A marine research group needs a remotely operated vehicle for science on the deep sea floor. From one ship, pilots must find a site, work on it with two manipulators (one to work, one to hold on), run visiting instruments and bring specimens home. The ship heaves while the vehicle works, and that motion must not reach it. A loss of power or signal must never drop the vehicle on recovery. With its power off and its arms stowed, it must float up rather than sink.

The ship's armoured cable, winch and power supply exist already and stay. The vehicle also travels by container between ships. This is a premium product: reliability at depth counts for more than price. Processes and suppliers are open.

| Item | Target or limit |
|---|---|
| Built per year | 2 |
| Working depth | 6,000 m, sea water |
| Working radius from the end of the ship's cable | at least 100 m; vehicle back there within 6 min |
| Current to work in, any heading | 1.5 knots |
| Working manipulator | lifts 68 kg; reach at least 1.3 m |
| Holding manipulator | 40 kg |
| Specimens | at least 12 L |
| Vehicle, arms stowed | length 3.2 m, width 1.6 m |
| Container door, vehicle prepared for transport | 2,340 mm wide, 2,280 mm high |
| Everything lifted over the side | height 4.4 m, width 2.2 m, mass 2.7 t |
| Lifting load | 3 times the weight in air, without yielding |
| Ship's cable | 17.3 mm, armoured, three power cores, three fibres |
| Ship's supply | 3,000 V three-phase, 25 kW |
| Instrument ports | four; 12, 24 and 48 V, 150 W per voltage |

---

## Pressure, lifting and mass

At 6,000 m the pressure is 1,025 × 9.81 × 6,000 = 60.3 MPa. Whatever can work in oil is filled with it, at slightly more than sea pressure; only what needs air gets a pressure hull. The mass budget is 1,360 kg for the vehicle and 650 kg for what it hangs from. Adding up the pieces gives nearer 1,550 and 880 kg, so I check lifting strength with those.

## Keeping 6 km of cable off the vehicle

Flown directly on the ship's cable, the vehicle would feel its drag. In a 0.25 m/s current that is ½ × 1,025 × 1.2 × (6,000 × 0.0173) × 0.25² = 4.0 kN. Even half of it nearly equals my horizontal thrust. So a tether management system (TMS) hangs on the cable, and the vehicle flies from it on a neutral 24 mm tether.

A side-entry garage would need posts and a floor round a vehicle 2.84 m long over its stowed arms. A "top hat" needs neither: the vehicle hangs beneath it by its own frame. The cage is six-sided, of welded 6061 tube, and 1.92 m across its corners.

## A latch for air, a winch for water

Lifting the vehicle in air on the tether would take 1,550 × 9.81 × 0.334 = 5.1 kN m at the drum's outer layer. The winch stalls at 4.7. It therefore hauls only under water, and three 316 dogs carry the vehicle in air.

Each dog pivots 95 mm from the lift axis, outside the spigot's 130 mm head, so the load closes it. Even at 1,360 kg and the shortest lever, that moment is 4,447 N × 34 mm = 151 N m. The opening ram gives 103 N m, so it cannot release a hanging vehicle. Springs shut the dogs without power. To release, the winch first lifts the vehicle 8 mm into the docking springs.

## Storing the tether

The drum is 560 mm in diameter and 480 mm wide. Three layers of 20 wraps hold 118 m: 110 m to pay out and 6 m that stays on. A hydraulic capstan keeps the wraps tight, and swings about the lift axis to lay them.

With its large displacement alone, the winch motor would need about 14 minutes to recover the tether. A two-speed motor shifts up under light pull and turns the drum at about 12 rpm, or 0.39 m/s. Stall pull on the inner layer is 4,700 / 0.292 = 16.1 kN; the tether and the vehicle's cable grip are rated 20 kN.

At that stall an estimated 5.3 kN m bends the level wind's 50 mm kingpin with 5.3 × 10⁶ / (π × 50³ / 32) = 432 MPa, and unhardened 420 yields near 345. So the kingpins are quenched and tempered to yield at 600 or more, but not harder than a reamer can cut, as their dowel holes are reamed together with the plates'. The brake, though, holds 7,200 / 0.292 = 24.7 kN: over the tether's rating, and 663 MPa in the kingpin. Before release it must be set to slip at 970 N m instead of 1,200, so at 20 kN.

The gears run open in the sea, so both are age-hardened 17-4PH, module 6. Even if the brake slipped only at 1,200 N m, the tooth load would be 7,200 / 0.324 = 22.2 kN, which bends the pinion's teeth with 22,200 / (45 × 6 × 0.309) = 266 MPa.

## One pump for thrusters and arms

Electric thrusters would need seven motors and seven drives protected from pressure, and the arms want oil anyway. One 18.6 kW motor drives a pump of 47 L/min at 193 bar. Four thrusters are set at 45 degrees in plan and three push up and down, the side pair canted 25 degrees. Each has a 5 cc motor, which gives 0.9 × 5 × 19.3 / 2π = 13.8 N m at stall and is rated at 13. A thruster takes 9 L/min, so four can run flat out but not all seven.

## Arms that lift at the ends of their swing

Rams drive the pivots without gears, and check valves hold them. A ram's lever shrinks toward the ends of its 120 degree swing, so I size there. The needs below include the arm's weight in air.

- **Shoulder:** at its top end the 50 mm ram has a 26.6 mm lever and gives 958 N m; about 800 is needed. At full reach the lever is near 60 mm, giving 2,150 against about 1,240.
- **Elbow:** 958 N m against about 750.
- **Wrist bend:** a 40 mm ram gives at least 399 N m. It needs 68 × 9.81 × 0.485 plus the hand, about 350.
- **Forearm roll:** a bought rotary actuator gives 400 N m against the same 350.
- **Slew and wrist roll:** at least 382 and 205 N m; when level, slew lifts no weight.
- **Holding arm:** at the ends of their swing its rams give at least 474 N m against about 310.

Links are milled 6061. Pivot and crank pins are 420 stainless, hardened and ground, in composite bushes. The wrist turns in two taper roller bearings set back to back.

## Dry electronics and buoyancy

Three housings, 220 mm outside and 160 inside, hold converters, multiplexers and control boards. At the saddle groove the hoop stress is 2 × 60.3 × 108² / (108² − 80²) = 267 MPa. In 6061, which yields at about 275, that leaves nothing; a factor of two would need a tube over 450 mm in diameter. Grade 5 titanium yields at 830. Between the cap's ports the stress is about 302 MPa, a factor of 2.7.

About 1.2 m³ of syntactic foam at 490 kg/m³ lifts some 0.6 t. It lies high, with pump, arms and lead low, so the vehicle rights itself.

## Making two a year

No piece justifies a mould. Frames are sawn tube, drilled in jigs and welded; flood holes or open ends let the sea in. Most plates are laser cut, the HDPE deck and foam are routed, and ducts are turned from pipe. The cone's lip is spun. The drum gear starts as a forged disc, then is hobbed and aged. Motors, rams, valves, cameras, sonar and connectors are bought.

## Power, hoses and faults

The cable ends in a socket pinned to the lifting eye. Its cores feed the TMS, then a slip ring and the tether. The tether passes down the hollow spigot and lift post to the vehicle's junction box. A starter in the TMS cuts off a fault below it, so the winch can still recover the vehicle. Arm hoses follow the upper arm in a loom; those for the main wrist pass through the hollow roll actuator.

## Assembly and service

Weld the frame; fit deck, lift post, thrusters, hydraulics and housings; then arms, cameras and lines; foam and spigot go on last. In the cage, level wind and capstan precede the drum. The tether is reeved, the vehicle latched and the guards closed. One cage rail unbolts to let the winch out. Six couplings on one panel fill the vehicle's oil systems.

## Check against the brief

- **Depth:** housings met by calculation, factor 2.7 at the caps; pressure test and the foam maker's depth rating to follow.
- **Radius and recovery:** met, 110 m against 100, in about 5 minutes against 6.
- **Ship's heave:** not yet shown; slack in the tether must take it up, and how much that needs has to be worked out.
- **Current:** to be tested. Side drag is about 1.1 kN, and half the drag of the paid-out tether adds 0.5; four thrusters at an estimated 750 N each give 2.1 kN.
- **Manipulators:** joint torques and reach met, 1.47 m from shoulder to grip against 1.3. But 68 kg at full reach pitches the vehicle with 1.7 kN m, against about 1.2 from the vertical thrusters. The foam holds the rest: its 0.6 t of lift acts an estimated 0.5 m above the centre of the other parts' weight in water, so the bow dips by about 10 degrees, where 0.6 × 9.81 × 0.5 × sin 10° = 0.5 kN m. Whether pilots can work at that tilt has to be tried; if they can't, stronger vertical thrusters are needed.
- **Specimens:** met, 260 × 220 × 270 mm, 15.4 L against 12.
- **Vehicle size:** met, 2.84 m long and 1.41 m wide over bolt heads, against 3.2 and 1.6.
- **Container door:** met at 1,410 mm wide and 2,025 high, against 2,340 and 2,280, once the tether is drawn out and its bend stiffener unscrewed; with it, 2,345.
- **Lifted set:** met, 3.95 m high with the cable socket upright, 1.92 m wide, about 2.4 t by the heavier sum, against 4.4 m, 2.2 m and 2.7 t; to be weighed.
- **Lifting at 3 times weight:** pins and spokes met by calculation; the cage's roof and the vehicle's top frame must be worked out too, before the proof load. The dogs' 16 mm pins reach about 380 MPa and the socket pin about 350, while unhardened 420 yields near 345. Both kinds are of grade 5 titanium, which yields at 830 and doesn't pit in sea water; its wear against the steel dogs and eye has to be tested. Under the vehicle alone, cage spokes with 6 mm walls would reach 127 MPa at their welded roots without the floor's help, where 6061 yields near 105. About 0.6 t of floor and machinery, on average 0.27 m in from the posts, adds some 20. Walls of 10 mm bring that to 147 × (80⁴ − 68⁴) / (80⁴ − 60⁴) = 103 MPa, which leaves no margin. So the spokes have these walls, and a 10 mm doubler on each side of the root as well: 147 × (80⁴ − 68⁴) / (80⁴ − 60⁴ + 20 × 80³) = 75 MPa. Where the doublers end, 300 mm from the lift axis, the spoke alone bears (127 × 500 / 680 + 20) × 0.70 = 79.
- **Supply:** voltage and cable size met; 25 kW met when running, with a limit still to be written into the controls. At full rating the pumps take 22.3 kW at their shafts, and the transformers up to 6 kVA more, which is too much. A total of 25,000 / (√3 × 3,000) = 4.8 A can't exceed 25 kW. So the controls must read the starters' currents, set 0.6 A aside for the TMS transformer, and throttle the thrusters to stay within 4.8. With 0.6 A for the vehicle's transformer, 3.6 is left for its pump, about what four thrusters flat out need: 4.6 × 36 / 47 = 3.5 A. While the winch hauls, they run slower. Starting isn't covered: switched straight on, the vehicle's pump motor draws about 6 × 4.6 = 28 A. The buyer must say whether the supply bears that, and what voltage the cable loses; if either is too much, a soft starter is needed.
- **Instrument ports:** met, four ports with all three voltages; they share the 150 W of each.
- **Floating up:** to be tested; the estimate is 5 to 10 kg light, trimmed with lead. But the two sums of its mass differ by 190 kg, so its weight in water, also with specimens aboard, must be settled before the foam is cut.
- **Latch without power or signal:** met, by springs and load: in air the rams' 103 N m can't overcome 151.

Two weak spots remain. The 420 pins pit in sea water and are service items; how often to change them is still to be settled. The drum gear clears the motor's bolt heads by only 2.5 mm, so the drum must be set carefully along its axle.

Next:

1. Before anything goes over the side, do the wear test and the proof load.
2. In sheltered water, try a 68 kg lift at full reach.

design.py (build123d, millimetres) builds the pieces and their assembly, and ends with product, the parts list, where each made piece names the folder of its shop programs. Part 1 of 7:

FILE: design.py
"""Lu'ukai: a 6000 m science ROV, latched under its top-hat tether management system (TMS).

The bow is -x, port is -y, and the lift axis is z. Heights are measured from the underside of the skids."""

import functools
import math
from collections import defaultdict, namedtuple

from build123d import *


Tube = namedtuple("Tube", "w h wall")
Ram = namedtuple("Ram", "bore barrel rod crank base pin eye pivot depth gap lug boss")

# ---------------------------------------------------------------- vehicle frame
LENGTH, HALF, HEIGHT = 1994, 698, 1473
BOW = -920
STERN = BOW + LENGTH
RAIL, BAR, RUNNER, LIFT_BEAM = Tube(50, 75, 8), Tube(50, 50, 8), Tube(65, 50, 6), Tube(150, 100, 10)
TUBE_CORNER = 3
SIDE_Y, STRINGER_Y, TOP_STRINGER_Y = 663, 485, 350
FRAME_Z, DECK_T = 295, 12  # top of the deck frame
DECK_Z = FRAME_Z + DECK_T
TOP_Z = 980  # top of the upper frame, on which the foam lies
SKID_FRONT, SKID_REAR, RAKE_FRONT, RAKE_REAR, SHOE_T, STRUT_X = -755, 805, 33, 30, 8, 15
CORNER_X, CORNER_ANGLE = 745, 30  # where the stern corners of deck and foam begin
CORNER_Y = HALF - (STERN - CORNER_X) * math.tan(math.radians(CORNER_ANGLE))
POST_X, POST_TOP, MID_X, AFT_X = -850, 1460, -50, 700  # front face of the bow posts; middles of the others
DECK_FRONT, DECK_SEAM, POST_ROOM = POST_X + RAIL.h + 5, AFT_X - BAR.w / 2 - 7, BAR.w / 2 + 7
STRINGER_END, TOP_RAIL_FRONT = 990, -267
CROSS_X = [-650, -350, MID_X, 250, 550, AFT_X, STRINGER_END - RAIL.w / 2]
GRID_Y = range(-350, 351, 100)  # M8 mounting grid in the cross members
GRID_X = range(-550, 951, 100)  # and in the stringers
SIDE_GRID_X = [-550, -250, 150, 600]  # and in the side rails
SHOE_SCREWS_X = [-600, -200, 250, 650]
FLOOD_D, FLOOD_IN = 10, 45  # a tube that its welds would close floods and drains by holes so far from its ends
WASH_HOLE = (730, 935, -180, 180, 40)  # the stern deck is open under the vertical thruster
EARTH_BOSS = (25, 25)  # it is welded on the frame and stands through the deck
BEACON_X, BEACON_Z, BEACON_SCREWS_Z = 945, 1235, (-25, -65)  # a post at the starboard quarter lifts strobe and responder above the foam
POST_HOLES_Z, DRAIN_Z, DRAIN_EAR = [530, 590], 740, 70
BRACKET_T, BRACKET_FRONT, BRACKET_CHIN, BRACKET_ROOT = 10, -1110, 1178, 1030
BRACKET_WINDOW, BRACKET_WEB = (-1080, 1200, -875, 1435), 26
BRACKET_BOLTS_Z = range(1065, 1426, 90)
LIGHT_BAR_X, LIGHT_BAR_Z = BRACKET_FRONT + BAR.w / 2, (1203, 1410)
LAMP_Y, PILOT_Y, OUTER_LAMP_Y, SONAR_Y, CORNER_LAMP = 240, 455, 555, 60, (-975, 1135)  # to starboard, the camera and the outer lamp stand on the lower bar
HIGH_PILOT_Y, SPOT_Y = 490, (645, 625)  # a spot lamp stands beside them, and a camera and another hang from the upper bar

# ---------------------------------------------------------------- foam and lift post
RECESS_X, RECESS_Y, RECESS_R = -428, 540, 160
SEAM_X, SEAM_GAP, SLOPE_X, SLOPE_ANGLE, WELL_R = 33, 14, 400, 15, 150
# The foam lies so that the vehicle floats level, and a few kg light, with its arms stowed.
NOSE_FOAM, CHIN_FOAM = (205, 400, 1170, 1435), (-620, -375, 315, 475)  # inside the light frame: depth, half width, from, to; under the bow: from, to, half width, underside
STERN_HOLLOW, HOLLOW_DEPTH = (400, 1000, -540, -90, 60), 110  # under the port quarter; it vents into the thruster's well
TRIM_SEATS = [(CROSS_X[-1], y) for y in (-300, -100, 100)] + [(AFT_X, -300)]  # lead under the stern, against the arms
TIE_X, TIE_HOLE, TIE_WASHER = [-700, MID_X, 130, 280], 22, (70, 5)
LIFT_D, LIFT_BORE, LIFT_THREAD, LIFT_TOP, LIFT_GRIP, LIFT_SLEEVE = 80, 32, 60, 1490, 45, (85, 12)
HEAD_D, HEAD_Z, HEAD_H, HEAD_NECK, HEAD_LEAD = 130, 1915, 110, 3, 4  # the spigot's mushroom
COLLAR_Z, COLLAR_L, COLLAR_GROOVE = 1735, 110, (2, 9)  # the collar that centres the latched spigot
STIFFENER, STIFFENER_THREAD = (68, 30, 320), (52, 2, 25)  # on the spigot's tip: root, tip, length; diameter, pitch, length

# ---------------------------------------------------------------- thrusters (z runs from the propeller to the motor)
DUCT_D, DUCT_BORE, DUCT_L, PROP_D, BLADES, PROP_PITCH = 270, 240, 80, 234, 3, 170
DUCT_END, SPIDER_T, SPIDER_ARM, BELLY_D, BELLY_ENDS = 50, 10, (22, 12), 294, (-62, 84)  # an arm at root and tip; the ducts in the side recesses are round-bellied and deep
POD_D, POD_FRONT, POD_REAR, POD_FLAT, POD_PCD = 96, 40, 100, 44, 74
PROP_HUB, PROP_SHAFT = (56, -24, 20), 20
PROP_KEY, KEY_Z = (6, 28, 3.5, 2.8), -2  # DIN 6885: side, length, depths in shaft and hub
POD_BEARING, POD_BEARING_Z, POD_SEAL = (20, 47, 14), 52, (25, 37, 7)  # 6204, a pair
POD_SCREWS_Z, PYLON_H, PAD = (58, 86), 34, (60, 44, 230, 12)  # pad: width, from, to, thickness
PAD_Y = POD_FLAT + PYLON_H
FORE_THRUSTER, AFT_THRUSTER, HEAVE_Z = (-670, 505), (832, 490), 1160
HEAVE_CANT = 25  # the vertical thrusters at the sides blow outboard, past the deck
THRUSTER_Z = TOP_Z - BAR.h - PAD[3] - PAD_Y
WELL_X = AFT_X + BAR.w / 2 + PAD[3] + PAD_Y  # the third vertical thruster

# ---------------------------------------------------------------- arms
PRESSURE = 19.3  # MPa
# A ram with its pivot: bore, barrel, rod, crank radius, base pin from the pivot, pin, eye width, pivot pin, depth and gap of the link, radii of the crank's lug and of the ram's eyes
BIG = Ram(50, 58, 22, 60, 255, 20, 24, 25, 100, 62, 21, 19)
SMALL = Ram(40, 48, 16, 45, 220, 16, 20, 20, 84, 52, 17, 15.5)
SWING, CRANK_ANGLE, BASE_DROP = 120, 210, 10  # every pivot turns 120 degrees, its crank from 210 to 330
CHEEK, WEB, FLANGE_T, BUSH_FLANGE, BUSH_WALL, EYE_BUSH_WALL, PIN_HEAD_T = 14, 10, 20, 2, 2.5, 1.5, 4
ARM_X, ARM_Y, ARM_PLATE = -955, 545, (65, 305, 90, 30)  # plate: nose radius, tail, half width, thickness
KING_D, KING_FLANGE, KING_L, KING_PCD = 50, (120, 18), 86, 94
KING_CAP_T, KING_THREAD = 15, 16  # the level wind hangs on its cap, with the tether's pull
YOKE_D, YOKE_H, YOKE_SEAT, YOKE_Z, SLEW_Z, SLEW_SIDE = 100, 140, 80, KING_FLANGE[1] + 3, 111, 35
SHOULDER_OUT, SHOULDER_Z = 120, 54
MAIN_UPPER, MAIN_OFFSET, MAIN_FORE, MAIN_LIFT, MAIN_BEND = 560, 175, 450, 84.5, -88
SECOND_UPPER, SECOND_OFFSET, SECOND_DROP, SECOND_LIFT = 480, 138, 195, 86
ELBOW_HEAD, ROLL_D, ROLL_L, ROLL_FLANGE = (-45, 65, 120, 116), 112, 120, 8  # head: from, to, depth, width
FOREARM_L = MAIN_FORE + ELBOW_HEAD[0] - ROLL_L - ROLL_FLANGE
WRIST_OUT, WRIST_D, WRIST_MOTOR_FLANGE, WRIST_L = 80, 100, 24, 205
WRIST_BEARING, WRIST_BEARINGS_Z, WRIST_SEAL = (40, 68, 19), (142, 172), (50, 68, 8)  # 32008 X, back to back
SPINDLE_TAIL, SPINDLE_FACE, SPINDLE_FLANGE = 114, 221, (96, 14)
PALM, PALM_BASE, JAW_RAM, FINGER_PIVOT, FINGER_L, FINGER_T, JAW_STROKE = (96, 80, 110), 54, (56, 46), (89, 28), 115, 39, 12
FINGER_HUB, FINGER_TAIL, JAW_TONGUE = 12.5, (28, 19), (15, 12)  # tail: half widths at root and tip; the rod's tongue: radius, thickness
SLIDER, SLIDER_PLAY = (24, 22, 13), 0.15  # a block on the cross pin runs in each finger's tail: across the slot, along it, thick
CLAW_L, CLAW_BOW, CLAW_DEEP, CLAW_TIP, CLAW_SLOT = 135, (62, 50), 24, 16, (15, 45)  # the grabber's claws: length, crown of the back, depth there and at the tip; the gap between the two tines
JAW_OPEN = 2 * math.degrees(math.atan(JAW_STROKE / 2 / FINGER_PIVOT[1]))

# ---------------------------------------------------------------- camera head and specimen box
PAN_Y, ROTATOR, ROTATOR_EAR, TILT_DROP, TILT_SIDE, CAMERA, CAMERA_SIDE, LASER_GAP = -130, (70, 70, 8), 45, 106, 130, (90, 170), -46, 150
BOX_Y, BOX_FRONT, BOX, BOX_WALL, BOX_TRAVEL = -200, -900, (280, 240, 270), 10, 300
SLIDE_Y, SLIDE, SLIDE_PLAY, HOOD_H = 150, (50, 30), 1, 305

# ---------------------------------------------------------------- hydraulics and electrics
HPU_X, HPU_AXIS, HPU_FEET_Y, HPU_FOOT, BEARER = 400, 150, (50, 350), 110, (60, 40)
MOTOR_D, MOTOR_L, BELL_L = 260, 480, 120
BELL_D, BELL_PCD, MOTOR_PILOT = 250, 215, 180  # IEC flange FF215
PUMP_PCD, PUMP_PILOT, PUMP_SHAFT, PUMP_KEY = 146, 101.6, 22.22, 6.35  # SAE B, two bolts
STATIONS, STATION_PITCH, MANIFOLD, PACK_MOUNT = 12, 30, (540, 170, 50), 250
COVER, COVER_WALL, COVER_TOP, COVER_FLANGE, BANK_H, BOARD_T = (470, 170, 106), 6, 12, (15, 10), 66, 1.6
GASKET_T, GASKET_GAP = 3, 2.5  # as cut, and squeezed
VALVE_BOARD, VALVE_BOARD_HOLES = (260, 110), (120, 49)
POD_TUBE, POD_SEAT, CAP_T, CAP_SPIGOT, CAP_PCD, POD_X = (220, 160, 760), 162, 35, 22, 192, (-250, 450)
SADDLE_H, SADDLE_T, SADDLE_BOLT, SADDLE_EAR, SADDLE_SEAT = 125, 25, 135, 26.5, 216
TRAY, TRAY_Y, CONTROL_BOARD, CONTROL_HOLES, CONTROL_Z = (130, 620, 50), -25, (100, 160), (44, 74), 130
CAN, CAN_BASE, CAN_MOUNT, CAN_RIM, CAN_LID_T, CAN_PCD = (200, 5, 365), (340, 220, 25), (150, 89), (240, 12), 20, 222
JUNCTION, JUNCTION_WALL, JUNCTION_MOUNT, LID_T, LID_FRAME_T, LID_PITCH = (260, 160, 90), 14, 150, 15, 5, 53
FOOT_T, FOOT_OFFSET = 8, 85  # upright units stand beside two grid holes
EARTH_D, CABLE_D, INLET_D, POWER_D = 6, 10, 12, 14  # each cable has a gland of its size

# ---------------------------------------------------------------- TMS cage (corners at 0, 60, ... of its own frame)
TMS_TURN, SIDES = 6, 6
POST, SPOKE, RAFTER, CAGE_RAIL = Tube(60, 80, 6), Tube(80, 80, 10), Tube(40, 80, 6), Tube(30, 50, 5)
FLOOR_Z, FLOOR_T, FLOOR_APOTHEM, HUB_AF, SPOKE_END = 1740, 12, (705, 745), 240, 860
SPOKE_DOUBLER = (10, 300)  # thickness, and how far from the lift axis it ends
CAGE_LINE = [(800, FLOOR_Z), (930, 2165), (930, 2785), (823, 3315)]  # middle of a corner post: radius, height
RAIL_LEVELS = [(745, 1777), (851, 2165), (851, 2785), (770, 3222)]  # rails: outer face from the axis, height
BOTTOM_RING, TOP_RING = (815, 1700, 70, 5), (830, 3280, 50, 4)  # radius, height, tube, wall
APEX_AF, APEX_Z, ROOF_ANGLE = 160, (3440, 3610), 22
GUARD_T, GUARD_BORDER, GUARD_END, GUARD_SCREW_X = 3, 20, 10, 280  # a guard's frame: thickness, width at the sides, and beside a bend
MESH, STRAND, MESH_T, MESH_LAP = (51, 23), (3, 2), 4.5, 6  # raised expanded metal: long and short pitch; width and thickness of a strand; overall; under its frame
FENDER_T, FENDER_W = 20, 30
HATCH_T, HATCH_Z, HATCH_BOLTS_Z, HATCH_BAR_X = 6, (2140, 2395), (2240, 2340), 210
RAIL_LUG = (36, 145)  # the rail over the hatch is bolted in by two lugs, and comes out for the winch
HANDLE, HANDLE_SIDE, HANDLE_UP = (10, 140, 60, 20), 2, 0.4  # on one lower guard: rod, span, height, bend; its side, and how far up the border
DOCK_R, DOCK_RING, BUFFER, MOUNT_D = 575, Tube(50, 50, 4), (510, 640, 25), 90
DOG_LIFT = 8  # the winch draws the vehicle so far into the springs of the dock before the dogs can swing
DOCK_Z = HEIGHT + 2 * BUFFER[2]
STOP_D, STOP_GAP, STOP_PIN, STOP_TURN = 50, 12, 18, 12  # beside each spring a post stops the ring at 32 of its 45 mm, and guides it by a pin
DOCK_DROP, KEEPER_WAY, MOUNT_PIP = 16, 25, 12  # with the vehicle away the ring sinks onto washers on the pins; the way in for these; the pip that seats a spring
THROAT_R, THROAT_Z, FLARE_R, FLARE_ANGLES = HEAD_D / 2 + 1.5, 1732, 240, (40, 43, 85)  # the tether bends at 250 over one flare; the angles at which the cone ends, and the lip begins and ends
MOUNT_H, MOUNT_PRELOAD = FLOOR_Z - SPOKE.h - DOCK_Z - DOCK_RING.h, 20  # the six springs press the buffer on the latched foam with 1.3 kN

# ---------------------------------------------------------------- TMS machinery
# What stands on the floor is placed in the bay's frame, whose x points at the drum, toward the bow.
TETHER_D, LAYERS, TETHER_M, DEAD_M = 24, 3, 110, 6  # three dead wraps stay on the drum
DRUM_X, DRUM_Z, CORE, DRUM_FLANGE, FLANGE_WINDOWS = 410, 2330, (560, 5, 480), (800, 10), (110, 420)  # five layers, 200 m, fit between the flanges
DRUM_FACE = CORE[2] / 2 + DRUM_FLANGE[1]
DRUM_GUARD = (392, 3, 115, 50)  # it keeps slack wraps on the drum: radius, thickness, degrees, and its upper end above the level
TAIL_R = 6 * TETHER_D  # the tether's inner end, which never flexes, lies at this radius
JOURNAL_D, JOURNAL_FLANGE, JOURNAL_L, JOURNAL_BORE, JOURNAL_PCD = 50, (190, 12), 143, 30, 160
DRUM_BOX, DRUM_BOX_PCD = (128, 104, 110, 20), 116  # the tether ends in it: diameter, bore, length, end wall
MODULE, WHEEL_TEETH, PINION_TEETH, BACKLASH, GEAR_T, GEAR_PCD, PINION_HUB = 6, 108, 18, 0.6, 48, 420, (64, 12)
PINION_GAP = 3  # between the pinion and the drum's flange
PINION_BORE, PINION_KEY = 40, (12, 3.3)  # DIN 6885: width, and depth in the hub
TMS_PRESSURE, ORBITAL_CC, WINCH_CC, WINCH_RATIO, WINCH_FLANGE, WINCH_PILOT, WINCH_PCD = 18.3, 80, (18, 6), 18, (140, 14), 110, 160  # MPa; the winch motor's two displacements, and its gearbox
GEAR_CENTRES = MODULE * (WHEEL_TEETH + PINION_TEETH) / 2
STAND_Y, STAND_T, STAND_HALF, STAND_FOOT, STAND_SCREW, GUSSET_X, TORQUE_POST = DRUM_FACE + 58, 8, (115, 165), 110, (140, 30), 100, (85, 97)
STAND_FOOT_T, STAND_HEEL, STAND_LEDGE = 20, 46, 12  # a stand's foot is bolted on both sides of it: thickness; reach toward the drum at the bolts, and between them
UCF_D, UCF_PCD, UCF_PILOT, UCF_T, UCF_INSERT = 165, 138, (110, 12), 14, (-9, 42.6)  # UCFC210
PACK_R = CORE[0] / 2 + TETHER_D * (0.5 + (LAYERS - 1) * math.sqrt(3) / 2)
TETHER_PER_DEGREE = round(math.radians(PACK_R), 2)
CAPSTAN_R, CAPSTAN_Z, TREAD_T, CAPSTAN_FLANGE, CAPSTAN_PCD, CAPSTAN_WINDOWS, SPOOL_SWING = 250, 3060, 60, (520, 5), 420, (110, 290), (-20, 27)
LANE = 26  # the tether leaves the capstan beside one flange and meets it beside the other, so that it passes itself
CAPSTAN_FACE = LANE / 2 + CAPSTAN_FLANGE[1] + SPINDLE_FACE
CAPSTAN_MOUNT, CAPSTAN_MOUNT_PCD = (156, 16), 128  # the flange of the capstan's housing
CHUTE_AT, CHUTE_ANGLES, CHUTE_W, CHUTE_CHEEK_T, CHUTE_POST_D = (-340, 2660), (72, 156), 30, 10, 70  # it turns the tether down to the drum, at the capstan's radius: centre, from and to
ROLLER_D, ROLLER_NIP, ROLLER_HOLE = 80, 1.5, 16
SWING_FACE, SWING_ARM_T, SWING_PAD, SWING_DOWEL = 52, 35, (200, 40, 80), (20, 60)  # the arm lies close beside the tether, on a pad of the swing head: width, depth, height
DOG_ANGLES, DOG_T, DOG_PIVOT, DOG_PIN, DOG_BASE, DOG_OPEN = (90, 210, 330), 20, (95, 1785), (118, 1845), (285, 1785), 14
RACK_X, RACK, RACK_FOOT, RACK_POD_Y, RACK_PACK_Z, RACK_BOX_Z = -330, (640, 930), (90, 68), 165, 2270, 2540
STAY_Z, STAY_H, STAY_PITCH = 2650, 60, 30  # two stays tie the top of the rack to the post behind it
FAIRLEAD_Z, FAIRLEAD, FAIRLEAD_W = 2590, (30, 50, 88), 90  # bore, seat and head of the bush that the tether leaves by
TMS_CAN_X, TMS_HPU, TMS_COMPS, TMS_SONAR = -535, (-100, 480), [(-250, -455, -90), (130, 490, 90)], (90, -490, -90)
TMS_STARTERS = [(-80, -490, -90), (-290, 470, 90)]  # for its pump, and for the tether's feed

ACCESS = {8: 15, 12: 22}  # a hole in the far wall of a tube, which lets a cap screw in to bear on the near wall
PITCH = {3: 0.5, 4: 0.7, 5: 0.8, 6: 1, 8: 1.25, 10: 1.5, 12: 1.75, 16: 2}  # ISO 261
PORT_PITCH = 1.5  # ISO 6149 ports and EN 60423 glands
PORT_CONE = (1.8, 2.4, 15)  # ISO 6149-1, M12 and M22: the seal's cone is so much wider than the thread, so deep, and at this angle
CLEAR = {3: 3.4, 4: 4.5, 5: 5.5, 6: 6.6, 8: 9, 10: 11, 12: 13.5, 14: 15.5, 16: 17.5}  # ISO 273
SUNK_HEAD = {5: 11.2}  # ISO 10642
LEAD_IN = 0.5  # the chamfer at the mouth of a seat
X, Y, Z = Vector(1, 0, 0), Vector(0, 1, 0), Vector(0, 0, 1)
BOTH = (-1, 1)
MILL_R = 10.5  # the inside corner that a 20 mm cutter leaves

AL, AL_SHEET, STEEL = "aluminium 6061-T6", "aluminium 5052-H32", "stainless steel 316"
TITANIUM = "titanium grade 5"  # Ti-6Al-4V, forged and annealed
GEAR_STEEL = "stainless steel 17-4PH"  # age hardened; the open teeth run in underwater grease
PIN_STEEL = "stainless steel 420"
BARE, BRIGHT, BLACK, BLACK_PLASTIC, ORANGE = "aluminium", "stainless steel", "black", "black plastic", "#e8791c plastic"


# ================================================================ drawing aids

PIECES, FEATURES = {}, []


def piece(name, **facts):
    """Registers a piece. It is built once, and keeps the list of its features for the shop."""

    def register(build):
        @functools.cache
        @functools.wraps(build)
        def make():
            FEATURES.clear()
            part = build()
            make.features = list(FEATURES)
            return part

        make.name, make.facts = name, facts
        PIECES[name] = make
        return make

    return register


def made(name, material, finish):
    return piece(name, folder=name.lower().replace(" ", "_"), material=material, finish=finish)


def bought(name, what, finish, **facts):
    return piece(name, bought=what, finish=finish, **facts)


def polar(r, angle):
    return r * math.cos(math.radians(angle)), r * math.sin(math.radians(angle))


def circle_of(pcd, count, z=0, start=0):
    return [(*polar(pcd / 2, start + 360 * k / count), z) for k in range(count)]


def corners(x, y, z=0):
    return [(i * x, j * y, z) for i in BOTH for j in BOTH]


def lifted(points, z):
    return [(p[0], p[1], z) for p in points]


def frame(origin, x=X, z=Z):
    return Location(Plane(origin, x_dir=x, z_dir=z))


def outline(points):
    """A closed outline; a corner (x, y, r) is rounded."""
    if sum(a[0] * b[1] - a[1] * b[0] for a, b in zip(points, [*points[1:], points[0]])) < 0:
        points = points[::-1]
    with BuildSketch() as sketch:
        Polygon(*[p[:2] for p in points], align=None)
        for x, y, r in [p for p in points if len(p) == 3]:
            fillet(sketch.vertices().sort_by_distance((x, y, 0))[0], r)
    return sketch.sketch


def oblong(x0, x1, y0, y1, r=0):
    return outline([(x, y, r) if r else (x, y) for x, y in ((x0, y0), (x1, y0), (x1, y1), (x0, y1))])


def discs(d, *centres):
    with BuildSketch() as sketch:
        with Locations(*[c[:2] for c in centres or [(0, 0)]]):
            Circle(d / 2)
    return sketch.sketch


def belted(*circles):
    """The outline of a belt round circles (x, y, r), given anticlockwise; r = 0 is a corner."""
    spans = []
    for (x0, y0, r0), (x1, y1, r1) in zip(circles, [*circles[1:], circles[0]]):
        normal = math.degrees(math.atan2(y1 - y0, x1 - x0) - math.acos((r0 - r1) / math.hypot(x1 - x0, y1 - y0)))
        spans.append((Vector(x0, y0) + polar(r0, normal), Vector(x1, y1) + polar(r1, normal)))
    with BuildSketch() as sketch:
        with BuildLine():
            for (a, b), (c, _), (_, _, r) in zip(spans, [*spans[1:], spans[0]], [*circles[1:], circles[0]]):
                Line(a, b)
                if r:
                    TangentArc(b, c, tangent=b - a)
        make_face()
    return sketch.sketch


def blended(sketch, r=MILL_R):
    """Rounds the inside corners of an outline, as a mill leaves them."""
    face, inside = sketch.face(), []
    for corner in face.vertices():
        at = Vector(corner)
        ends = [edge.position_at(0.2 / edge.length if (edge @ 0 - at).length < 1e-4 else 1 - 0.2 / edge.length) for edge in face.edges() if edge.distance_to(at) < 1e-4]
        middle = (ends[0] + ends[-1]) / 2
        inside += [corner] * ((middle - at).length > 0.01 and not face.is_inside(middle))
    return Sketch([face.fillet_2d(r, inside)])


def slab(sketch, start, end, plane=Plane.XY, mode=Mode.ADD):
    """Extrudes a sketch, laid on the plane, from start to end along the plane's normal."""
    extrude(plane.offset(start) * sketch, end - start, dir=plane.z_dir, mode=mode)


def cut(sketch, start, end, plane=Plane.XY):
    slab(sketch, start, end, plane, Mode.SUBTRACT)


def block(x0, x1, y0, y1, z0, z1, r=0, mode=Mode.ADD):
    slab(oblong(x0, x1, y0, y1, r), z0, z1, mode=mode)


def rod(d, start, end, mode=Mode.ADD):
    way = Vector(end) - Vector(start)
    slab(discs(d), 0, way.length, Plane(start, z_dir=way), mode)


def turned(*profile, at=Plane.XY):
    """Revolves a profile of (radius, z) about z."""
    FEATURES.append(dict(kind="profile", points=profile))
    revolve(at * (Plane.XZ * outline(profile)), Axis(at.origin, at.z_dir))


def spun(t, *inside):
    """A shell of even thickness, whose inside follows corners of (radius, z) and any rounding, from the middle outward."""
    rights = [(Vector(q[:2]) - Vector(p[:2])).normalized().cross(Z) for p, q in zip(inside, inside[1:])]
    outside = [(*tuple(Vector(p[:2]) + (a + b) * (t / (1 + a.dot(b))))[:2], *[bend + math.copysign(t, a.cross(b).Z) for bend in p[2:]]) for p, a, b in zip(inside, rights[:1] + rights, rights + rights[-1:])]
    turned(*inside, *outside[::-1])


def sleeve(bore, d, start, end):
    turned((bore / 2, start), (d / 2, start), (d / 2, end), (bore / 2, end))


def drilled(points, along, d, depth, kind="drill", **facts):
    FEATURES.extend(dict(kind=kind, at=Vector(p), along=along, d=d, depth=depth, **facts) for p in points)
    with Locations(*[Plane(p, z_dir=along) for p in points]):
        Cylinder(d / 2, depth, align=(Align.CENTER, Align.CENTER, Align.MIN), mode=Mode.SUBTRACT)


def reamed(points, along, d, depth):
    drilled(points, along, d, depth, "ream")


def lead_in(point, along, d):
    FEATURES.append(dict(kind="lead", at=Vector(point), along=along, d=d + 2 * LEAD_IN, depth=LEAD_IN))
    with Locations(Plane(point, z_dir=along)):
        Cone(d / 2 + LEAD_IN, d / 2 - LEAD_IN, 2 * LEAD_IN, align=(Align.CENTER, Align.CENTER, Align.MIN), mode=Mode.SUBTRACT)


def countersunk(point, along, d):
    head = SUNK_HEAD[d]
    FEATURES.append(dict(kind="lead", at=Vector(point), along=along, d=head, depth=(head - d) / 2))
    with Locations(Plane(point, z_dir=along)):
        Cone(head / 2, d / 2, (head - d) / 2, align=(Align.CENTER, Align.CENTER, Align.MIN), mode=Mode.SUBTRACT)


def tapped(points, along, d, depth, through=False, pilot=None, pitch=None):
    """A thread at its major diameter; the tap drill goes three pitches further, or to pilot."""
    pitch = pitch or PITCH[d]
    pilot = pilot or depth + 3 * pitch
    drilled(points, along, d, depth, "tap", pitch=pitch, through=through, pilot=pilot)
    if not through:
        with Locations(*[Plane(p, z_dir=along) for p in points]):
            Cylinder(round(20 * (d - pitch)) / 40, pilot, align=(Align.CENTER, Align.CENTER, Align.MIN), mode=Mode.SUBTRACT)


ported = functools.partial(tapped, pitch=PORT_PITCH)


def pressure_ports(points, along, d, depth, pilot):
    """ISO 6149-1: the fitting's O-ring lies in a cone, whose floor runs into the thread at 45 degrees."""
    wider, deep, angle = PORT_CONE
    mouth = (d + wider) / 2
    floor = mouth - deep * math.tan(math.radians(angle))
    ported(points, along, d, depth, pilot=pilot)
    FEATURES.extend(dict(kind="port", at=Vector(p), along=along, d=2 * mouth) for p in points)
    for start, wide, narrow, height in ((0, mouth, floor, deep), (deep, floor, floor - 0.5, 0.5)):
        with Locations(*[Plane(Vector(p) + along * start, z_dir=along) for p in points]):
            Cone(wide, narrow, height, align=(Align.CENTER, Align.CENTER, Align.MIN), mode=Mode.SUBTRACT)


def threaded(d, pitch, start, end, male=True):
    """Lists a thread on z, which is drawn plain."""
    FEATURES.append(dict(kind="thread", d=d, pitch=pitch, start=start, end=end, male=male))


def box_section(section):
    w, h, wall = section.w / 2, section.h / 2, section.wall
    return oblong(-w, w, -h, h, TUBE_CORNER) - oblong(wall - w, w - wall, wall - h, h - wall)


def tube(section, start, end, mitres=(0, 0)):
    """A sawn length of box section along x; a mitre moves the cut by its tangent times y."""
    FEATURES.append(dict(kind="saw", section=dict(type="box", **section._asdict(), r=TUBE_CORNER), axis="X", start=start, end=end, mitres=mitres))
    w, h = section.w / 2, section.h / 2
    a, b = (w * math.tan(math.radians(m)) for m in mitres)
    slab(box_section(section), start - abs(a), end + abs(b), Plane.YZ)
    if a or b:
        slab(outline([(start - a, -w), (end - b, -w), (end + b, w), (start + a, w)]), -h, h, mode=Mode.INTERSECT)


def flooded(section, start, end, way=Z, inset=FLOOD_IN):
    """Flood holes near both ends of a tube, in the two walls that lie across the way."""
    half = (section.h if way == Z else section.w) / 2
    for s in BOTH:
        drilled([X * x + way * s * half for x in (start + inset, end - inset)], way * -s, FLOOD_D, section.wall)


def sawn(sketch, start, end, **section):
    """A sawn length of stock along z."""
    FEATURES.append(dict(kind="saw", section=section, axis="Z", start=start, end=end, mitres=(0, 0)))
    slab(sketch, start, end)


class Strut:
    """A mitred member in a plane, from a to b; cuts are the directions of its end faces."""

    def __init__(self, a, b, cuts):
        self.length, self.angle = math.dist(a, b), math.degrees(math.atan2(b[1] - a[1], b[0] - a[0]))
        self.mitres = tuple((self.angle - c + 180) % 180 - 90 for c in cuts)
        self.place = Pos(*a) * Rot(0, 0, self.angle)

    def build(self, section):
        tube(section, 0, self.length, self.mitres)


def hexagon(af):
    """A hexagon with corners on x."""
    return outline([polar(af / math.sqrt(3), 60 * k) for k in range(6)])


def trapezoid(length, low, high, sides=0, ends=0):
    """The corners of a trapezoid of half widths low and high, drawn in at its sides and ends."""
    lean = (high - low) / length
    return [(s * (low + lean * y - sides * math.hypot(1, lean)), y) for s, y in ((-1, ends), (1, ends), (1, length - ends), (-1, length - ends))]


def guard_frame(length, low, high, ends=GUARD_END):
    return outline(trapezoid(length, low, high)) - outline(trapezoid(length, low, high, GUARD_BORDER, ends))


def clipped(shape, normal, level):
    """The part of a polygon that lies beyond a level along the normal."""
    kept = []
    for p, q in zip(shape, shape[1:] + shape[:1]):
        u, v = p.dot(normal) - level, q.dot(normal) - level
        kept += [p] * (u >= 0) + ([p + (q - p) * (u / (u - v))] if u * v < 0 else [])
    return [p for p, q in zip(kept, kept[1:] + kept[:1]) if (p - q).length > 1]


def expanded_metal(length, low, high, ends=GUARD_END - MESH_LAP):
    """The sheared panel behind a frame. Its strands are drawn as two crossing courses, in a plain edge where it is welded."""
    (width, t), sides = STRAND, GUARD_BORDER - MESH_LAP
    edge, field = trapezoid(length, low, high, sides, ends), [Vector(p) for p in trapezoid(length, low, high, sides + width, ends + width)]
    pitch = MESH[0] * MESH[1] / math.hypot(*MESH)
    count = math.ceil(math.hypot(length, max(low, high)) / pitch)
    with BuildPart() as panel:
        slab(outline(edge) - outline([(p.X, p.Y) for p in field]), -MESH_T, 0)
        for s, z in zip(BOTH, (-MESH_T, -t)):
            across = Vector(s * MESH[1], MESH[0]).normalized()
            gaps = [clipped(clipped(field, across, k * pitch + width), -across, -(k + 1) * pitch) for k in range(-count, count)]
            slab(Sketch([Face(Wire.make_polygon(edge), [Wire.make_polygon(gap) for gap in gaps if len(gap) > 2])]), z, z + t)
    return panel.part


def legs_of(t, path):
    """The flat legs of sheet that is folded along x, with its underside on the path of (y, z): plane, length, turn at the end, and inner radius."""
    radius = t * (1.5 if t > 2 else 1)
    ways = [math.degrees(math.atan2(q[1] - p[1], q[0] - p[0])) for p, q in zip(path, path[1:])]
    turns = [0, *((b - a + 180) % 360 - 180 for a, b in zip(ways, ways[1:])), 0]
    backs = [(radius + t * (turn > 0)) * math.tan(math.radians(abs(turn) / 2)) for turn in turns]
    planes = [Plane(Vector(0, *p) + Vector(0, *polar(back, way)), x_dir=X, z_dir=(0, *polar(1, way + 90))) for p, back, way in zip(path, backs, ways)]
    return [(plane, math.dist(path[k], path[k + 1]) - backs[k] - backs[k + 1], turns[k + 1], radius) for k, plane in enumerate(planes)]


def folded(t, path, widths, window=None):
    """Folded sheet; widths are its half widths along the path, and leg number window is an open frame."""
    for k, (plane, length, turn, radius) in enumerate(legs_of(t, path)):
        low, high = widths[k : k + 2]
        FEATURES.append(dict(kind="leg", plane=plane, length=length, half=high, turn=turn, radius=radius, t=t))
        slab(guard_frame(length, low, high) if k == window else outline(trapezoid(length, low, high)), 0, t, plane)
        if turn:
            end = Face(Wire.make_polygon([plane.from_local_coords((x, length, z)) for x, z in ((-high, 0), (high, 0), (high, t), (-high, t))]))
            revolve(end, Axis(plane.from_local_coords((0, length, radius + t if turn > 0 else -radius)), X * math.copysign(1, turn)), abs(turn))


def gear(teeth):
    """An involute spur gear, 20 degrees, with a tooth on +x."""
    FEATURES.append(dict(kind="gear", teeth=teeth))
    pitch = MODULE * teeth / 2
    base, tip, root = pitch * math.cos(math.radians(20)), pitch + MODULE, pitch - 1.25 * MODULE
    involute = lambda r: math.tan(a := math.acos(min(base / r, 1))) - a
    half = lambda r: math.degrees((math.pi * MODULE - BACKLASH) / (4 * pitch) + involute(pitch) - involute(r))
    radii = [max(base, root) + (tip - max(base, root)) * k / 5 for k in range(6)]
    edges = []
    for k in range(teeth):
        mid, step = 360 * k / teeth, 360 / teeth
        rise, fall = ([Vector(polar(r, mid + s * half(r))) for r in radii] for s in BOTH)
        foot = half(root) + 2.7 * (base > root)  # the hob leaves a fillet under the base circle
        feet = [Vector(polar(root, angle)) for angle in (mid - foot, mid + foot, mid + step / 2, mid + step - foot)]
        edges += [Edge.make_spline(rise), Edge.make_three_point_arc(rise[-1], polar(tip, mid), fall[-1]), Edge.make_spline(fall[::-1]), Edge.make_three_point_arc(*feet[1:])]
        if base > root:
            hollow = [polar(root + 0.24 * MODULE, mid + s * (half(root) + 0.6)) for s in BOTH]
            edges += [Edge.make_three_point_arc(feet[0], hollow[0], rise[0]), Edge.make_three_point_arc(fall[0], hollow[1], feet[1])]
    return Sketch([Face(Wire(edges))])


# ================================================================ standard parts, of A4 stainless steel; screws without a lock washer are set in thread lock


def standard(name, what):
    return bought(name, what, BRIGHT, material=STEEL)


def shank(d, length):
    return [(d / 2, 0), (d / 2, 0.6 - length), (d / 2 - 0.6, -length), (0, -length)]


@functools.cache
def cap_screw(d, length):
    head, key = {3: (5.5, 2.5), 4: (7, 3), 5: (8.5, 4), 6: (10, 5), 8: (13, 6), 10: (16, 8), 12: (18, 10), 16: (24, 14)}[d]

    @standard(f"Cap screw M{d}x{length}", f"ISO4762 M{d}x{length}")
    def make_cap_screw():
        with BuildPart() as screw:
            turned(*shank(d, length), (0, d), (head / 2 - d / 10, d), (head / 2, 0.9 * d), (head / 2, 0))
            cut(hexagon(key), 0.45 * d, d)
        return screw.part

    return make_cap_screw


@functools.cache
def button_screw(d, length):
    head, height, key = {5: (9.5, 2.75, 3), 6: (10.5, 3.3, 4), 8: (14, 4.4, 5)}[d]

    @standard(f"Button screw M{d}x{length}", f"ISO7380 M{d}x{length}")
    def make_button_screw():
        with BuildPart() as screw:
            turned(*shank(d, length), (0, height), (0.25 * head, height), (0.44 * head, 0.5 * height), (head / 2, 0.15 * height), (head / 2, 0))
            cut(hexagon(key), 0.35 * height, height)
        return screw.part

    return make_button_screw


@functools.cache
def sunk_screw(d, length):
    head, key = SUNK_HEAD[d], {5: 3}[d]

    @standard(f"Sunk screw M{d}x{length}", f"ISO10642 M{d}x{length}")
    def make_sunk_screw():
        with BuildPart() as screw:
            turned((d / 2, (d - head) / 2), *shank(d, length)[1:], (0, 0), (head / 2, 0))
            cut(hexagon(key), -0.4 * d, 0)
        return screw.part

    return make_sunk_screw


@functools.cache
def hex_bolt(d, length):
    af, height = {8: (13, 5.3), 10: (16, 6.4), 12: (18, 7.5), 14: (21, 8.8)}[d]

    @standard(f"Bolt M{d}x{length}", f"ISO4017 M{d}x{length}")
    def make_hex_bolt():
        with BuildPart() as bolt:
            turned(*shank(d, length), (0, 0))
            slab(hexagon(af), 0, height)
        return bolt.part

    return make_hex_bolt


@functools.cache
def dowel(d, length):
    @standard(f"Dowel {d}x{length}", f"ISO2338 {d}x{length}")
    def make_dowel():
        with BuildPart() as pin:
            Cylinder(d / 2, length, align=(Align.CENTER, Align.CENTER, Align.MIN))
            chamfer(pin.edges().filter_by(GeomType.CIRCLE), d / 10)
        return pin.part

    return make_dowel


@functools.cache
def grooved_pin(d, length):
    """Three grooves raise its middle third, which grips."""

    @bought(f"Grooved pin {d}x{length}", f"centre-grooved pin ISO 8742 {d} x {length}, hardened stainless", BRIGHT, material=PIN_STEEL)
    def make_grooved_pin():
        r = d / 2 - 0.02
        with BuildPart() as pin:
            turned((0, 0), (r - 1, 0), (r, 1), (r, length / 3), (r + 0.06, length / 2 - 2), (r + 0.06, length / 2 + 2), (r, 2 * length / 3), (r, length - 1), (r - 1, length), (0, length))
        return pin.part

    return make_grooved_pin


@functools.cache
def set_screw(d, length):
    @standard(f"Set screw M{d}x{length}", f"ISO4026 M{d}x{length}")
    def make_set_screw():
        with BuildPart() as screw:
            turned(*shank(d, length), (0, 0))
            cut(hexagon(d / 2), -3, 0)
        return screw.part

    return make_set_screw


@functools.cache
def washer(d):
    size = {6: (6.4, 12, 1.6), 8: (8.4, 16, 1.6), 10: (10.5, 20, 2), 12: (13, 24, 2.5), 14: (15, 28, 2.5)}[d]

    @standard(f"Washer M{d}", f"ISO7089 M{d}")
    def make_washer():
        return ring(*size)

    make_washer.t = size[2]
    return make_washer


@functools.cache
def lock_washer(d):
    size = {8: (8.7, 13.5, 2), 10: (10.7, 16.6, 2), 12: (13, 19.5, 2), 16: (17, 25.4, 3)}[d]

    @standard(f"Lock washer M{d}", f"wedge-lock washer pair M{d}")
    def make_lock_washer():
        return ring(*size)

    make_lock_washer.t = size[2]
    return make_lock_washer


@functools.cache
def lock_nut(d):
    af, body, height, root, tip = {12: (18, 10.8, 14.4, 8.4, 7.2), 14: (21, 12.8, 17, 9.85, 8.4)}[d]

    @standard(f"Lock nut M{d}", f"ISO7040 M{d}")
    def make_lock_nut():
        with BuildPart() as nut:
            slab(hexagon(af), 0, body)
            turned((0, body), (root, body), (tip, height), (0, height))
            cut(discs(d), 0, height)
        return nut.part

    return make_lock_nut


def o_ring(name, size):
    @bought(name, f"ORING {size[0]}x{size[1]}", "black rubber", material="rubber NBR")
    def make_o_ring():
        """Squeezed 20 to 23%."""
        with BuildPart() as seal:
            Torus(sum(size) / 2, size[1] / 2)
        return seal.part

    return make_o_ring


def lip_seal(bore, d, width):
    with BuildPart() as seal:
        turned((bore / 2, 0), (d / 2, 0), (d / 2, width), (d / 2 - 2, width), (d / 2 - 2, 2), (bore / 2 + 1.5, 2), (bore / 2 + 1.5, width - 1), (bore / 2, width - 1))
    return seal.part


def ring(bore, d, width):
    with BuildPart() as part:
        sleeve(bore, d, 0, width)
    return part.part


# ================================================================ vehicle frame: 6061 box sections, TIG welded; the sea fills each, by an open end or by its flood holes

FRAME_MID, TOP_MID = FRAME_Z - RAIL.h / 2, TOP_Z - BAR.h / 2
FRAME_UNDER, TOP_UNDER = FRAME_Z - RAIL.h, TOP_Z - BAR.h
RAIL_FRONT, INSIDE_Y = BOW + RAIL.w, SIDE_Y - RAIL.w / 2
RUNNER_Z = SHOE_T + RUNNER.w / 2
RUNNER_ENDS = [(SKID_FRONT + RUNNER.w / 2 * math.tan(math.radians(45 - RAKE_FRONT / 2)), RUNNER_Z), (SKID_REAR - RUNNER.w / 2 * math.tan(math.radians(45 - RAKE_REAR / 2)), RUNNER_Z)]
RUNNER_CUTS = (45 + RAKE_FRONT / 2, 135 - RAKE_REAR / 2)
SKID = Strut(*RUNNER_ENDS, RUNNER_CUTS)
RAKES = [Strut(end, (end[0] + (FRAME_UNDER - RUNNER_Z) * math.tan(math.radians(rake)), FRAME_UNDER), (joint, 0)) for end, rake, joint in zip(RUNNER_ENDS, (-RAKE_FRONT, RAKE_REAR), RUNNER_CUTS)]
BOX_RAILS_Y = [BOX_Y + s * SLIDE_Y for s in BOTH]


def grid_rail(start, end, holes, both_walls=False):
    with BuildPart() as rail:
        tube(RAIL, start, end)
        tapped([(x, 0, RAIL.h / 2) for x in holes], -Z, 8, RAIL.wall, through=True)
        if both_walls:
            tapped([(x, 0, -RAIL.h / 2) for x in holes], Z, 8, RAIL.wall, through=True)
            flooded(RAIL, start, end)
    return rail.part


def plain_tube(section, start, end):
    with BuildPart() as part:
        tube(section, start, end)
    return part.part


def flooded_tube(section, start, end, **holes):
    with BuildPart() as part:
        tube(section, start, end)
        flooded(section, start, end, **holes)
    return part.part


def through_one_wall(points, along, d, section):
    """Screw holes in one wall of a square tube, and the way to them in the other."""
    drilled(points, along, CLEAR[d], section.wall)
    drilled([Vector(p) + along * section.h for p in points], -along, ACCESS[d], section.wall)


def mitred_tube(section, strut, flood_way=Z):
    with BuildPart() as part:
        strut.build(section)
        if flood_way:
            flooded(section, 0, strut.length, flood_way)
    return part.part


@made("Bow beam", AL, BARE)
def make_bow_beam():
    return grid_rail(-SIDE_Y - RAIL.w / 2, SIDE_Y + RAIL.w / 2, BOX_RAILS_Y)


@made("Side rail", AL, BARE)
def make_side_rail():
    return grid_rail(RAIL_FRONT, CORNER_X, SIDE_GRID_X)


@made("Stringer", AL, BARE)
def make_stringer():
    return grid_rail(RAIL_FRONT, STRINGER_END, GRID_X)


@made("Cross member", AL, BARE)
def make_cross_member():
    return grid_rail(RAIL.w / 2 - STRINGER_Y, STRINGER_Y - RAIL.w / 2, GRID_Y, both_walls=True)


@made("Outrigger", AL, BARE)
def make_outrigger():
    return flooded_tube(RAIL, STRINGER_Y + RAIL.w / 2, INSIDE_Y)


@made("Runner", AL, BARE)
def make_runner():
    with BuildPart() as runner:
        SKID.build(RUNNER)
        flooded(RUNNER, 0, SKID.length)
        tapped([(x - RUNNER_ENDS[0][0], -RUNNER.w / 2, 0) for x in SHOE_SCREWS_X], Y, 6, RUNNER.wall, through=True)
    return runner.part


@made("Front rake", AL, BARE)
def make_front_rake():
    return mitred_tube(RUNNER, RAKES[0])


@made("Rear rake", AL, BARE)
def make_rear_rake():
    return mitred_tube(RUNNER, RAKES[1])


@made("Skid strut", AL, BARE)
def make_skid_strut():
    return flooded_tube(BAR, SHOE_T + RUNNER.w, FRAME_UNDER)


@made("Skid shoe", "HDPE", BLACK_PLASTIC)
def make_skid_shoe():
    with BuildPart() as shoe:
        sawn(oblong(-RUNNER.h / 2, RUNNER.h / 2, -SHOE_T / 2, SHOE_T / 2), SKID_FRONT, SKID_REAR, type="rect", w=RUNNER.h, h=SHOE_T)
        screws = [(0, -SHOE_T / 2, x) for x in SHOE_SCREWS_X]
        drilled(screws, Y, 12, SHOE_T / 2, "counterbore")
        drilled(screws, Y, CLEAR[6], SHOE_T)
    return shoe.part


@made("Bow post", AL, BARE)
def make_bow_post():
    with BuildPart() as post:
        tube(RAIL, FRAME_Z, POST_TOP)
        flooded(RAIL, FRAME_Z, POST_TOP)
        tapped([(z, -RAIL.w / 2, 0) for z in BRACKET_BOLTS_Z], Y, 8, RAIL.wall, through=True)
    return post.part


@made("Mid post", AL, BARE)
def make_mid_post():
    with BuildPart() as post:
        tube(BAR, FRAME_Z, TOP_UNDER)
        flooded(BAR, FRAME_Z, TOP_UNDER)
        tapped([(DRAIN_Z + s * DRAIN_EAR, 0, BAR.h / 2) for s in BOTH], -Z, 6, BAR.wall, through=True)
    return post.part

@made("Aft post", AL, BARE)
def make_aft_post():
    with BuildPart() as post:
        tube(BAR, FRAME_Z, TOP_UNDER)
        flooded(BAR, FRAME_Z, TOP_UNDER)
        tapped([(z, 0, BAR.h / 2) for z in POST_HOLES_Z], -Z, 6, BAR.wall, through=True)
    return post.part


@made("Top bow beam", AL, BARE)
def make_top_bow_beam():
    with BuildPart() as beam:
        tube(BAR, -INSIDE_Y, INSIDE_Y)
        flooded(BAR, -INSIDE_Y, INSIDE_Y)
        tapped([(PAN_Y + s * ROTATOR_EAR, 0, -BAR.h / 2) for s in BOTH], Z, 6, BAR.wall, through=True)
    return beam.part


@made("Top stern beam", AL, BARE)
def make_top_stern_beam():
    return flooded_tube(BAR, -INSIDE_Y, INSIDE_Y, inset=120)


@made("Top stringer", AL, BARE)
def make_top_stringer():
    with BuildPart() as stringer:
        tube(BAR, POST_X + BAR.w, AFT_X - BAR.w / 2)
        flooded(BAR, POST_X + BAR.w, AFT_X - BAR.w / 2)
        drilled([(x, 0, BAR.h / 2) for x in TIE_X], -Z, CLEAR[12], BAR.h)
        tapped([(x + s * SADDLE_BOLT, 0, -BAR.h / 2) for x in POD_X for s in BOTH], Z, 8, BAR.wall, through=True)
    return stringer.part


@made("Top rail", AL, BARE)
def make_top_rail():
    return plain_tube(BAR, TOP_RAIL_FRONT, CORNER_X)


@made("Top outrigger", AL, BARE)
def make_top_outrigger():
    return flooded_tube(BAR, TOP_STRINGER_Y + BAR.w / 2, INSIDE_Y, way=Y)


@made("Outrigger doubler", AL, BARE)
def make_outrigger_doubler():
    """It lies under the top outrigger, and carries the weight of the deck from the mid post to the lift beam."""
    with BuildPart() as doubler:
        tube(BAR, TOP_STRINGER_Y - BAR.w / 2, INSIDE_Y)
        drilled([(TOP_STRINGER_Y, 0, BAR.h / 2)], -Z, CLEAR[12], BAR.h)
    return doubler.part


@made("Thruster outrigger", AL, BARE)
def make_thruster_outrigger():
    """Its end is mitred to the back of the canted pad; y is up."""
    cant = math.radians(HEAVE_CANT)
    start, end = TOP_STRINGER_Y + BAR.w / 2, RECESS_Y + (HEAVE_Z - TOP_MID) * math.tan(cant) - (PAD_Y + PAD[3]) / math.cos(cant)
    with BuildPart() as outrigger:
        tube(BAR, start, end, (0, -HEAVE_CANT))
        flooded(BAR, start, end, Y)
    return outrigger.part


@made("Beacon arm", AL, BARE)
def make_beacon_arm():
    return plain_tube(BAR, CORNER_X, BEACON_X + BAR.w / 2)


@made("Beacon post", AL, BARE)
def make_beacon_post():
    with BuildPart() as post:
        tube(BAR, TOP_Z, BEACON_Z)
        flooded(BAR, TOP_Z, BEACON_Z, Y)
        for s in BOTH:
            tapped([(BEACON_Z + z, 0, s * BAR.h / 2) for z in BEACON_SCREWS_Z], Z * -s, 8, BAR.wall, through=True)
    return post.part


@made("Earth boss", AL, BARE)
def make_earth_boss():
    d, h = EARTH_BOSS
    with BuildPart() as boss:
        sawn(discs(d), 0, h, type="round", d=d)
        tapped([(0, 0, h)], -Z, 8, 17)
    return boss.part


@made("Lift beam", AL, BARE)
def make_lift_beam():
    with BuildPart() as beam:
        tube(LIFT_BEAM, BAR.w / 2 - TOP_STRINGER_Y, TOP_STRINGER_Y - BAR.w / 2)
        cut(discs(LIFT_SLEEVE[0] + 0.3), -LIFT_BEAM.h / 2, LIFT_BEAM.h / 2)
    return beam.part


@made("Lift sleeve", AL, BARE)
def make_lift_sleeve():
    d, wall = LIFT_SLEEVE
    with BuildPart() as part:
        sawn(discs(d) - discs(d - 2 * wall), TOP_Z - LIFT_BEAM.h, TOP_Z, type="tube", d=d, wall=wall)
    return part.part


@made("Thruster pad", AL, BARE)
def make_thruster_pad():
    with BuildPart() as pad:
        block(-PAD[0] / 2, PAD[0] / 2, PAD[1], PAD[2], 0, PAD[3], 6)
        cut(discs(CLEAR[8], *[(0, z) for z in POD_SCREWS_Z]), 0, PAD[3])
    return pad.part


@made("Bow bracket", AL, BARE)
def make_bow_bracket():
    x0, z0, x1, z1 = BRACKET_WINDOW
    xm, zm, rear = (x0 + x1) / 2, (z0 + z1) / 2, POST_X + RAIL.h
    dx, dz = (BRACKET_WEB / 2 * math.hypot(x1 - x0, z1 - z0) / side for side in (z1 - z0, x1 - x0))
    with BuildPart() as bracket:
        slab(outline([(BRACKET_FRONT, POST_TOP, 6), (BRACKET_FRONT, BRACKET_CHIN, 6), (POST_X - 15, BRACKET_ROOT, 20), (rear, BRACKET_ROOT), (rear, POST_TOP)]), 0, BRACKET_T)
        for z, s in ((z0, -1), (z1, 1)):
            cut(outline([(x0 + dx, z, 6), (x1 - dx, z, 6), (xm, zm + s * dz, 6)]), 0, BRACKET_T)
        for x, s in ((x0, -1), (x1, 1)):
            cut(outline([(x, z0 + dz, 6), (x, z1 - dz, 6), (xm + s * dx, zm, 6)]), 0, BRACKET_T)
        cut(discs(CLEAR[8], CORNER_LAMP, *[(POST_X + RAIL.h / 2, z) for z in BRACKET_BOLTS_Z]), 0, BRACKET_T)
    return bracket.part


def light_bar(hanging=(), standing=()):
    with BuildPart() as bar:
        tube(BAR, BRACKET_T - HALF, HALF - BRACKET_T)
        flooded(BAR, BRACKET_T - HALF, HALF - BRACKET_T, inset=98)
        through_one_wall([(SONAR_Y, BAR.w / 2, 0)], -Y, 8, BAR)
        for s, places in zip(BOTH, (hanging, standing)):
            for y in places:
                through_one_wall([(y, 0, s * BAR.h / 2)], Z * -s, 8, BAR)
    return bar.part


@made("Upper light bar", AL, BARE)
def make_upper_light_bar():
    return light_bar((HIGH_PILOT_Y, SPOT_Y[1]))


@made("Lower light bar", AL, BARE)
def make_lower_light_bar():
    return light_bar((-PILOT_Y, -LAMP_Y, LAMP_Y), (PILOT_Y, OUTER_LAMP_Y, SPOT_Y[0]))


DECK_RED = "#f0503a plastic"
DECK_HOLES = [(x, y) for x in CROSS_X for y in GRID_Y if (x, abs(y)) != (AFT_X, TOP_STRINGER_Y)] + [(x, s * y) for s in BOTH for y, row in ((STRINGER_Y, GRID_X), (SIDE_Y, SIDE_GRID_X)) for x in row]


@made("Deck half", "HDPE", DECK_RED)
def make_deck_half():
    notch, inner, outer = ARM_X + ARM_PLATE[1] + 5, ARM_Y - ARM_PLATE[2] - 10, ARM_Y + ARM_PLATE[2] + 10
    with BuildPart() as deck:
        slab(outline([(DECK_FRONT, 1), (DECK_SEAM - 1, 1), (DECK_SEAM - 1, HALF), (DECK_FRONT, HALF), (DECK_FRONT, outer), (notch, outer, 8), (notch, inner, 8), (DECK_FRONT, inner)]), 0, DECK_T)
        cut(oblong(MID_X - POST_ROOM, MID_X + POST_ROOM, SIDE_Y - POST_ROOM, HALF + POST_ROOM, 7) + discs(EARTH_BOSS[0] + 15, (MID_X, 0)), 0, DECK_T)
        drilled([(x, y, DECK_T) for x, y in DECK_HOLES if x < DECK_SEAM and y > 0], -Z, CLEAR[8], DECK_T)
    return deck.part


@made("Stern deck", "HDPE", DECK_RED)
def make_stern_deck():
    side = [(DECK_SEAM + 1, HALF), (CORNER_X, HALF, 20), (STERN, CORNER_Y, 20)]
    with BuildPart() as deck:
        slab(outline(side + [(x, -y, *r) for x, y, *r in side[::-1]]), 0, DECK_T)
        for y in (-TOP_STRINGER_Y, TOP_STRINGER_Y):
            cut(oblong(DECK_SEAM - POST_ROOM, AFT_X + POST_ROOM, y - POST_ROOM, y + POST_ROOM, 7), 0, DECK_T)
        cut(oblong(*WASH_HOLE), 0, DECK_T)
        drilled([(x, y, DECK_T) for x, y in DECK_HOLES if x > DECK_SEAM], -Z, CLEAR[8], DECK_T)
    return deck.part




def foam_block(x0, x1):
    block(x0, x1, -HALF, HALF, TOP_Z, HEIGHT)
    for s in BOTH:
        cut(belted((RECESS_X, s * RECESS_Y, RECESS_R), (RECESS_X, s * 2 * HALF, RECESS_R)), TOP_Z, HEIGHT)
    drilled([(x, s * TOP_STRINGER_Y, HEIGHT) for x in TIE_X if x0 < x < x1 for s in BOTH], -Z, TIE_HOLE, HEIGHT - TOP_Z)


@made("Bow foam", "foam", ORANGE)
def make_bow_foam():
    with BuildPart() as foam:
        foam_block(POST_X, RECESS_X - 1)
        for s in BOTH:
            cut(oblong(POST_X, POST_X + RAIL.h + 2, s * (INSIDE_Y - 2), s * HALF), TOP_Z, HEIGHT)
    return foam.part


def foam_bar(x0, x1, z0, z1, half):
    """A block across the vehicle, which is bonded to the bow foam before that is skinned; z runs along it."""
    with BuildPart() as foam:
        sawn(oblong((x0 - x1) / 2, (x1 - x0) / 2, (z0 - z1) / 2, (z1 - z0) / 2), -half, half, type="rect", w=x1 - x0, h=z1 - z0)
    return foam.part


NOSE_SECTION, CHIN_SECTION = (POST_X - NOSE_FOAM[0], POST_X, *NOSE_FOAM[2:]), (*CHIN_FOAM[:2], CHIN_FOAM[3], TOP_Z)


@made("Nose foam", "foam", ORANGE)
def make_nose_foam():
    return foam_bar(*NOSE_SECTION, NOSE_FOAM[1])


@made("Chin foam", "foam", BLACK_PLASTIC)
def make_chin_foam():
    return foam_bar(*CHIN_SECTION, CHIN_FOAM[2])


@made("Mid foam", "foam", ORANGE)
def make_mid_foam():
    with BuildPart() as foam:
        foam_block(RECESS_X + 1, SEAM_X - SEAM_GAP / 2)
        cut(oblong(-LIFT_D / 2 - 5, SEAM_X, -LIFT_D / 2 - 5, LIFT_D / 2 + 5), TOP_Z, HEIGHT)
    return foam.part


def stern_foam(side):
    front, low = SEAM_X + SEAM_GAP / 2, HEIGHT - (STERN - SLOPE_X) * math.tan(math.radians(SLOPE_ANGLE))
    with BuildPart() as foam:
        slab(outline([(front, side), (STERN, side), (STERN, side * CORNER_Y), (CORNER_X, side * HALF), (front, side * HALF)]), TOP_Z, HEIGHT)
        cut(outline([(SLOPE_X, HEIGHT), (STERN, low), (STERN, HEIGHT)]), -HALF, HALF, Plane.XZ)
        cut(discs(2 * WELL_R, (WELL_X, 0)), TOP_Z, HEIGHT)
        cut(oblong(0, LIFT_D / 2 + 5, -LIFT_D / 2 - 5, LIFT_D / 2 + 5), TOP_Z, HEIGHT)
        drilled([(x, side * TOP_STRINGER_Y, HEIGHT) for x in TIE_X if x > front], -Z, TIE_HOLE, HEIGHT - TOP_Z)
        if side < 0:
            cut(oblong(*STERN_HOLLOW), TOP_Z, TOP_Z + HOLLOW_DEPTH)
    return foam.part


@made("Port stern foam", "foam", ORANGE)
def make_port_stern_foam():
    return stern_foam(-1)


@made("Starboard stern foam", "foam", ORANGE)
def make_starboard_stern_foam():
    return stern_foam(1)


FOAM, TIE_L = (make_bow_foam, make_mid_foam, make_port_stern_foam, make_starboard_stern_foam), 590


@functools.cache
def tie_rod(d, length):
    @standard(f"Tie rod M{d}x{length}", f"ROD M{d}x{length}")
    def make_tie_rod():
        with BuildPart() as tie:
            turned(*shank(d, length), (0, 0))
        return tie.part

    return make_tie_rod


@made("Foam washer", STEEL, BRIGHT)
def make_foam_washer():
    return ring(CLEAR[12], *TIE_WASHER)


LIFT_UNDER = TOP_Z - LIFT_BEAM.h
LIFT_NUT_R, LIFT_LOCKS_Z, LOCK_SUNK = 60, (LIFT_UNDER - 20, LIFT_TOP + 25), 4  # a set screw locks the nut, and one the spigot; each stands so deep in the post
GRIP_R, GRIP_DROP, GRIP_EYE_T, GRIP_L = 46, 60, 6, 300  # the eyes of the cable grip: from the axis, and under the nut
GRIP_Z = LIFT_UNDER - LIFT_GRIP + 5 - GRIP_DROP


def spanner_holes(z):
    """For a pin wrench."""
    for s in BOTH:
        drilled([(0, s * LIFT_D / 2, z)], Y * -s, 12, 10, "dimple")
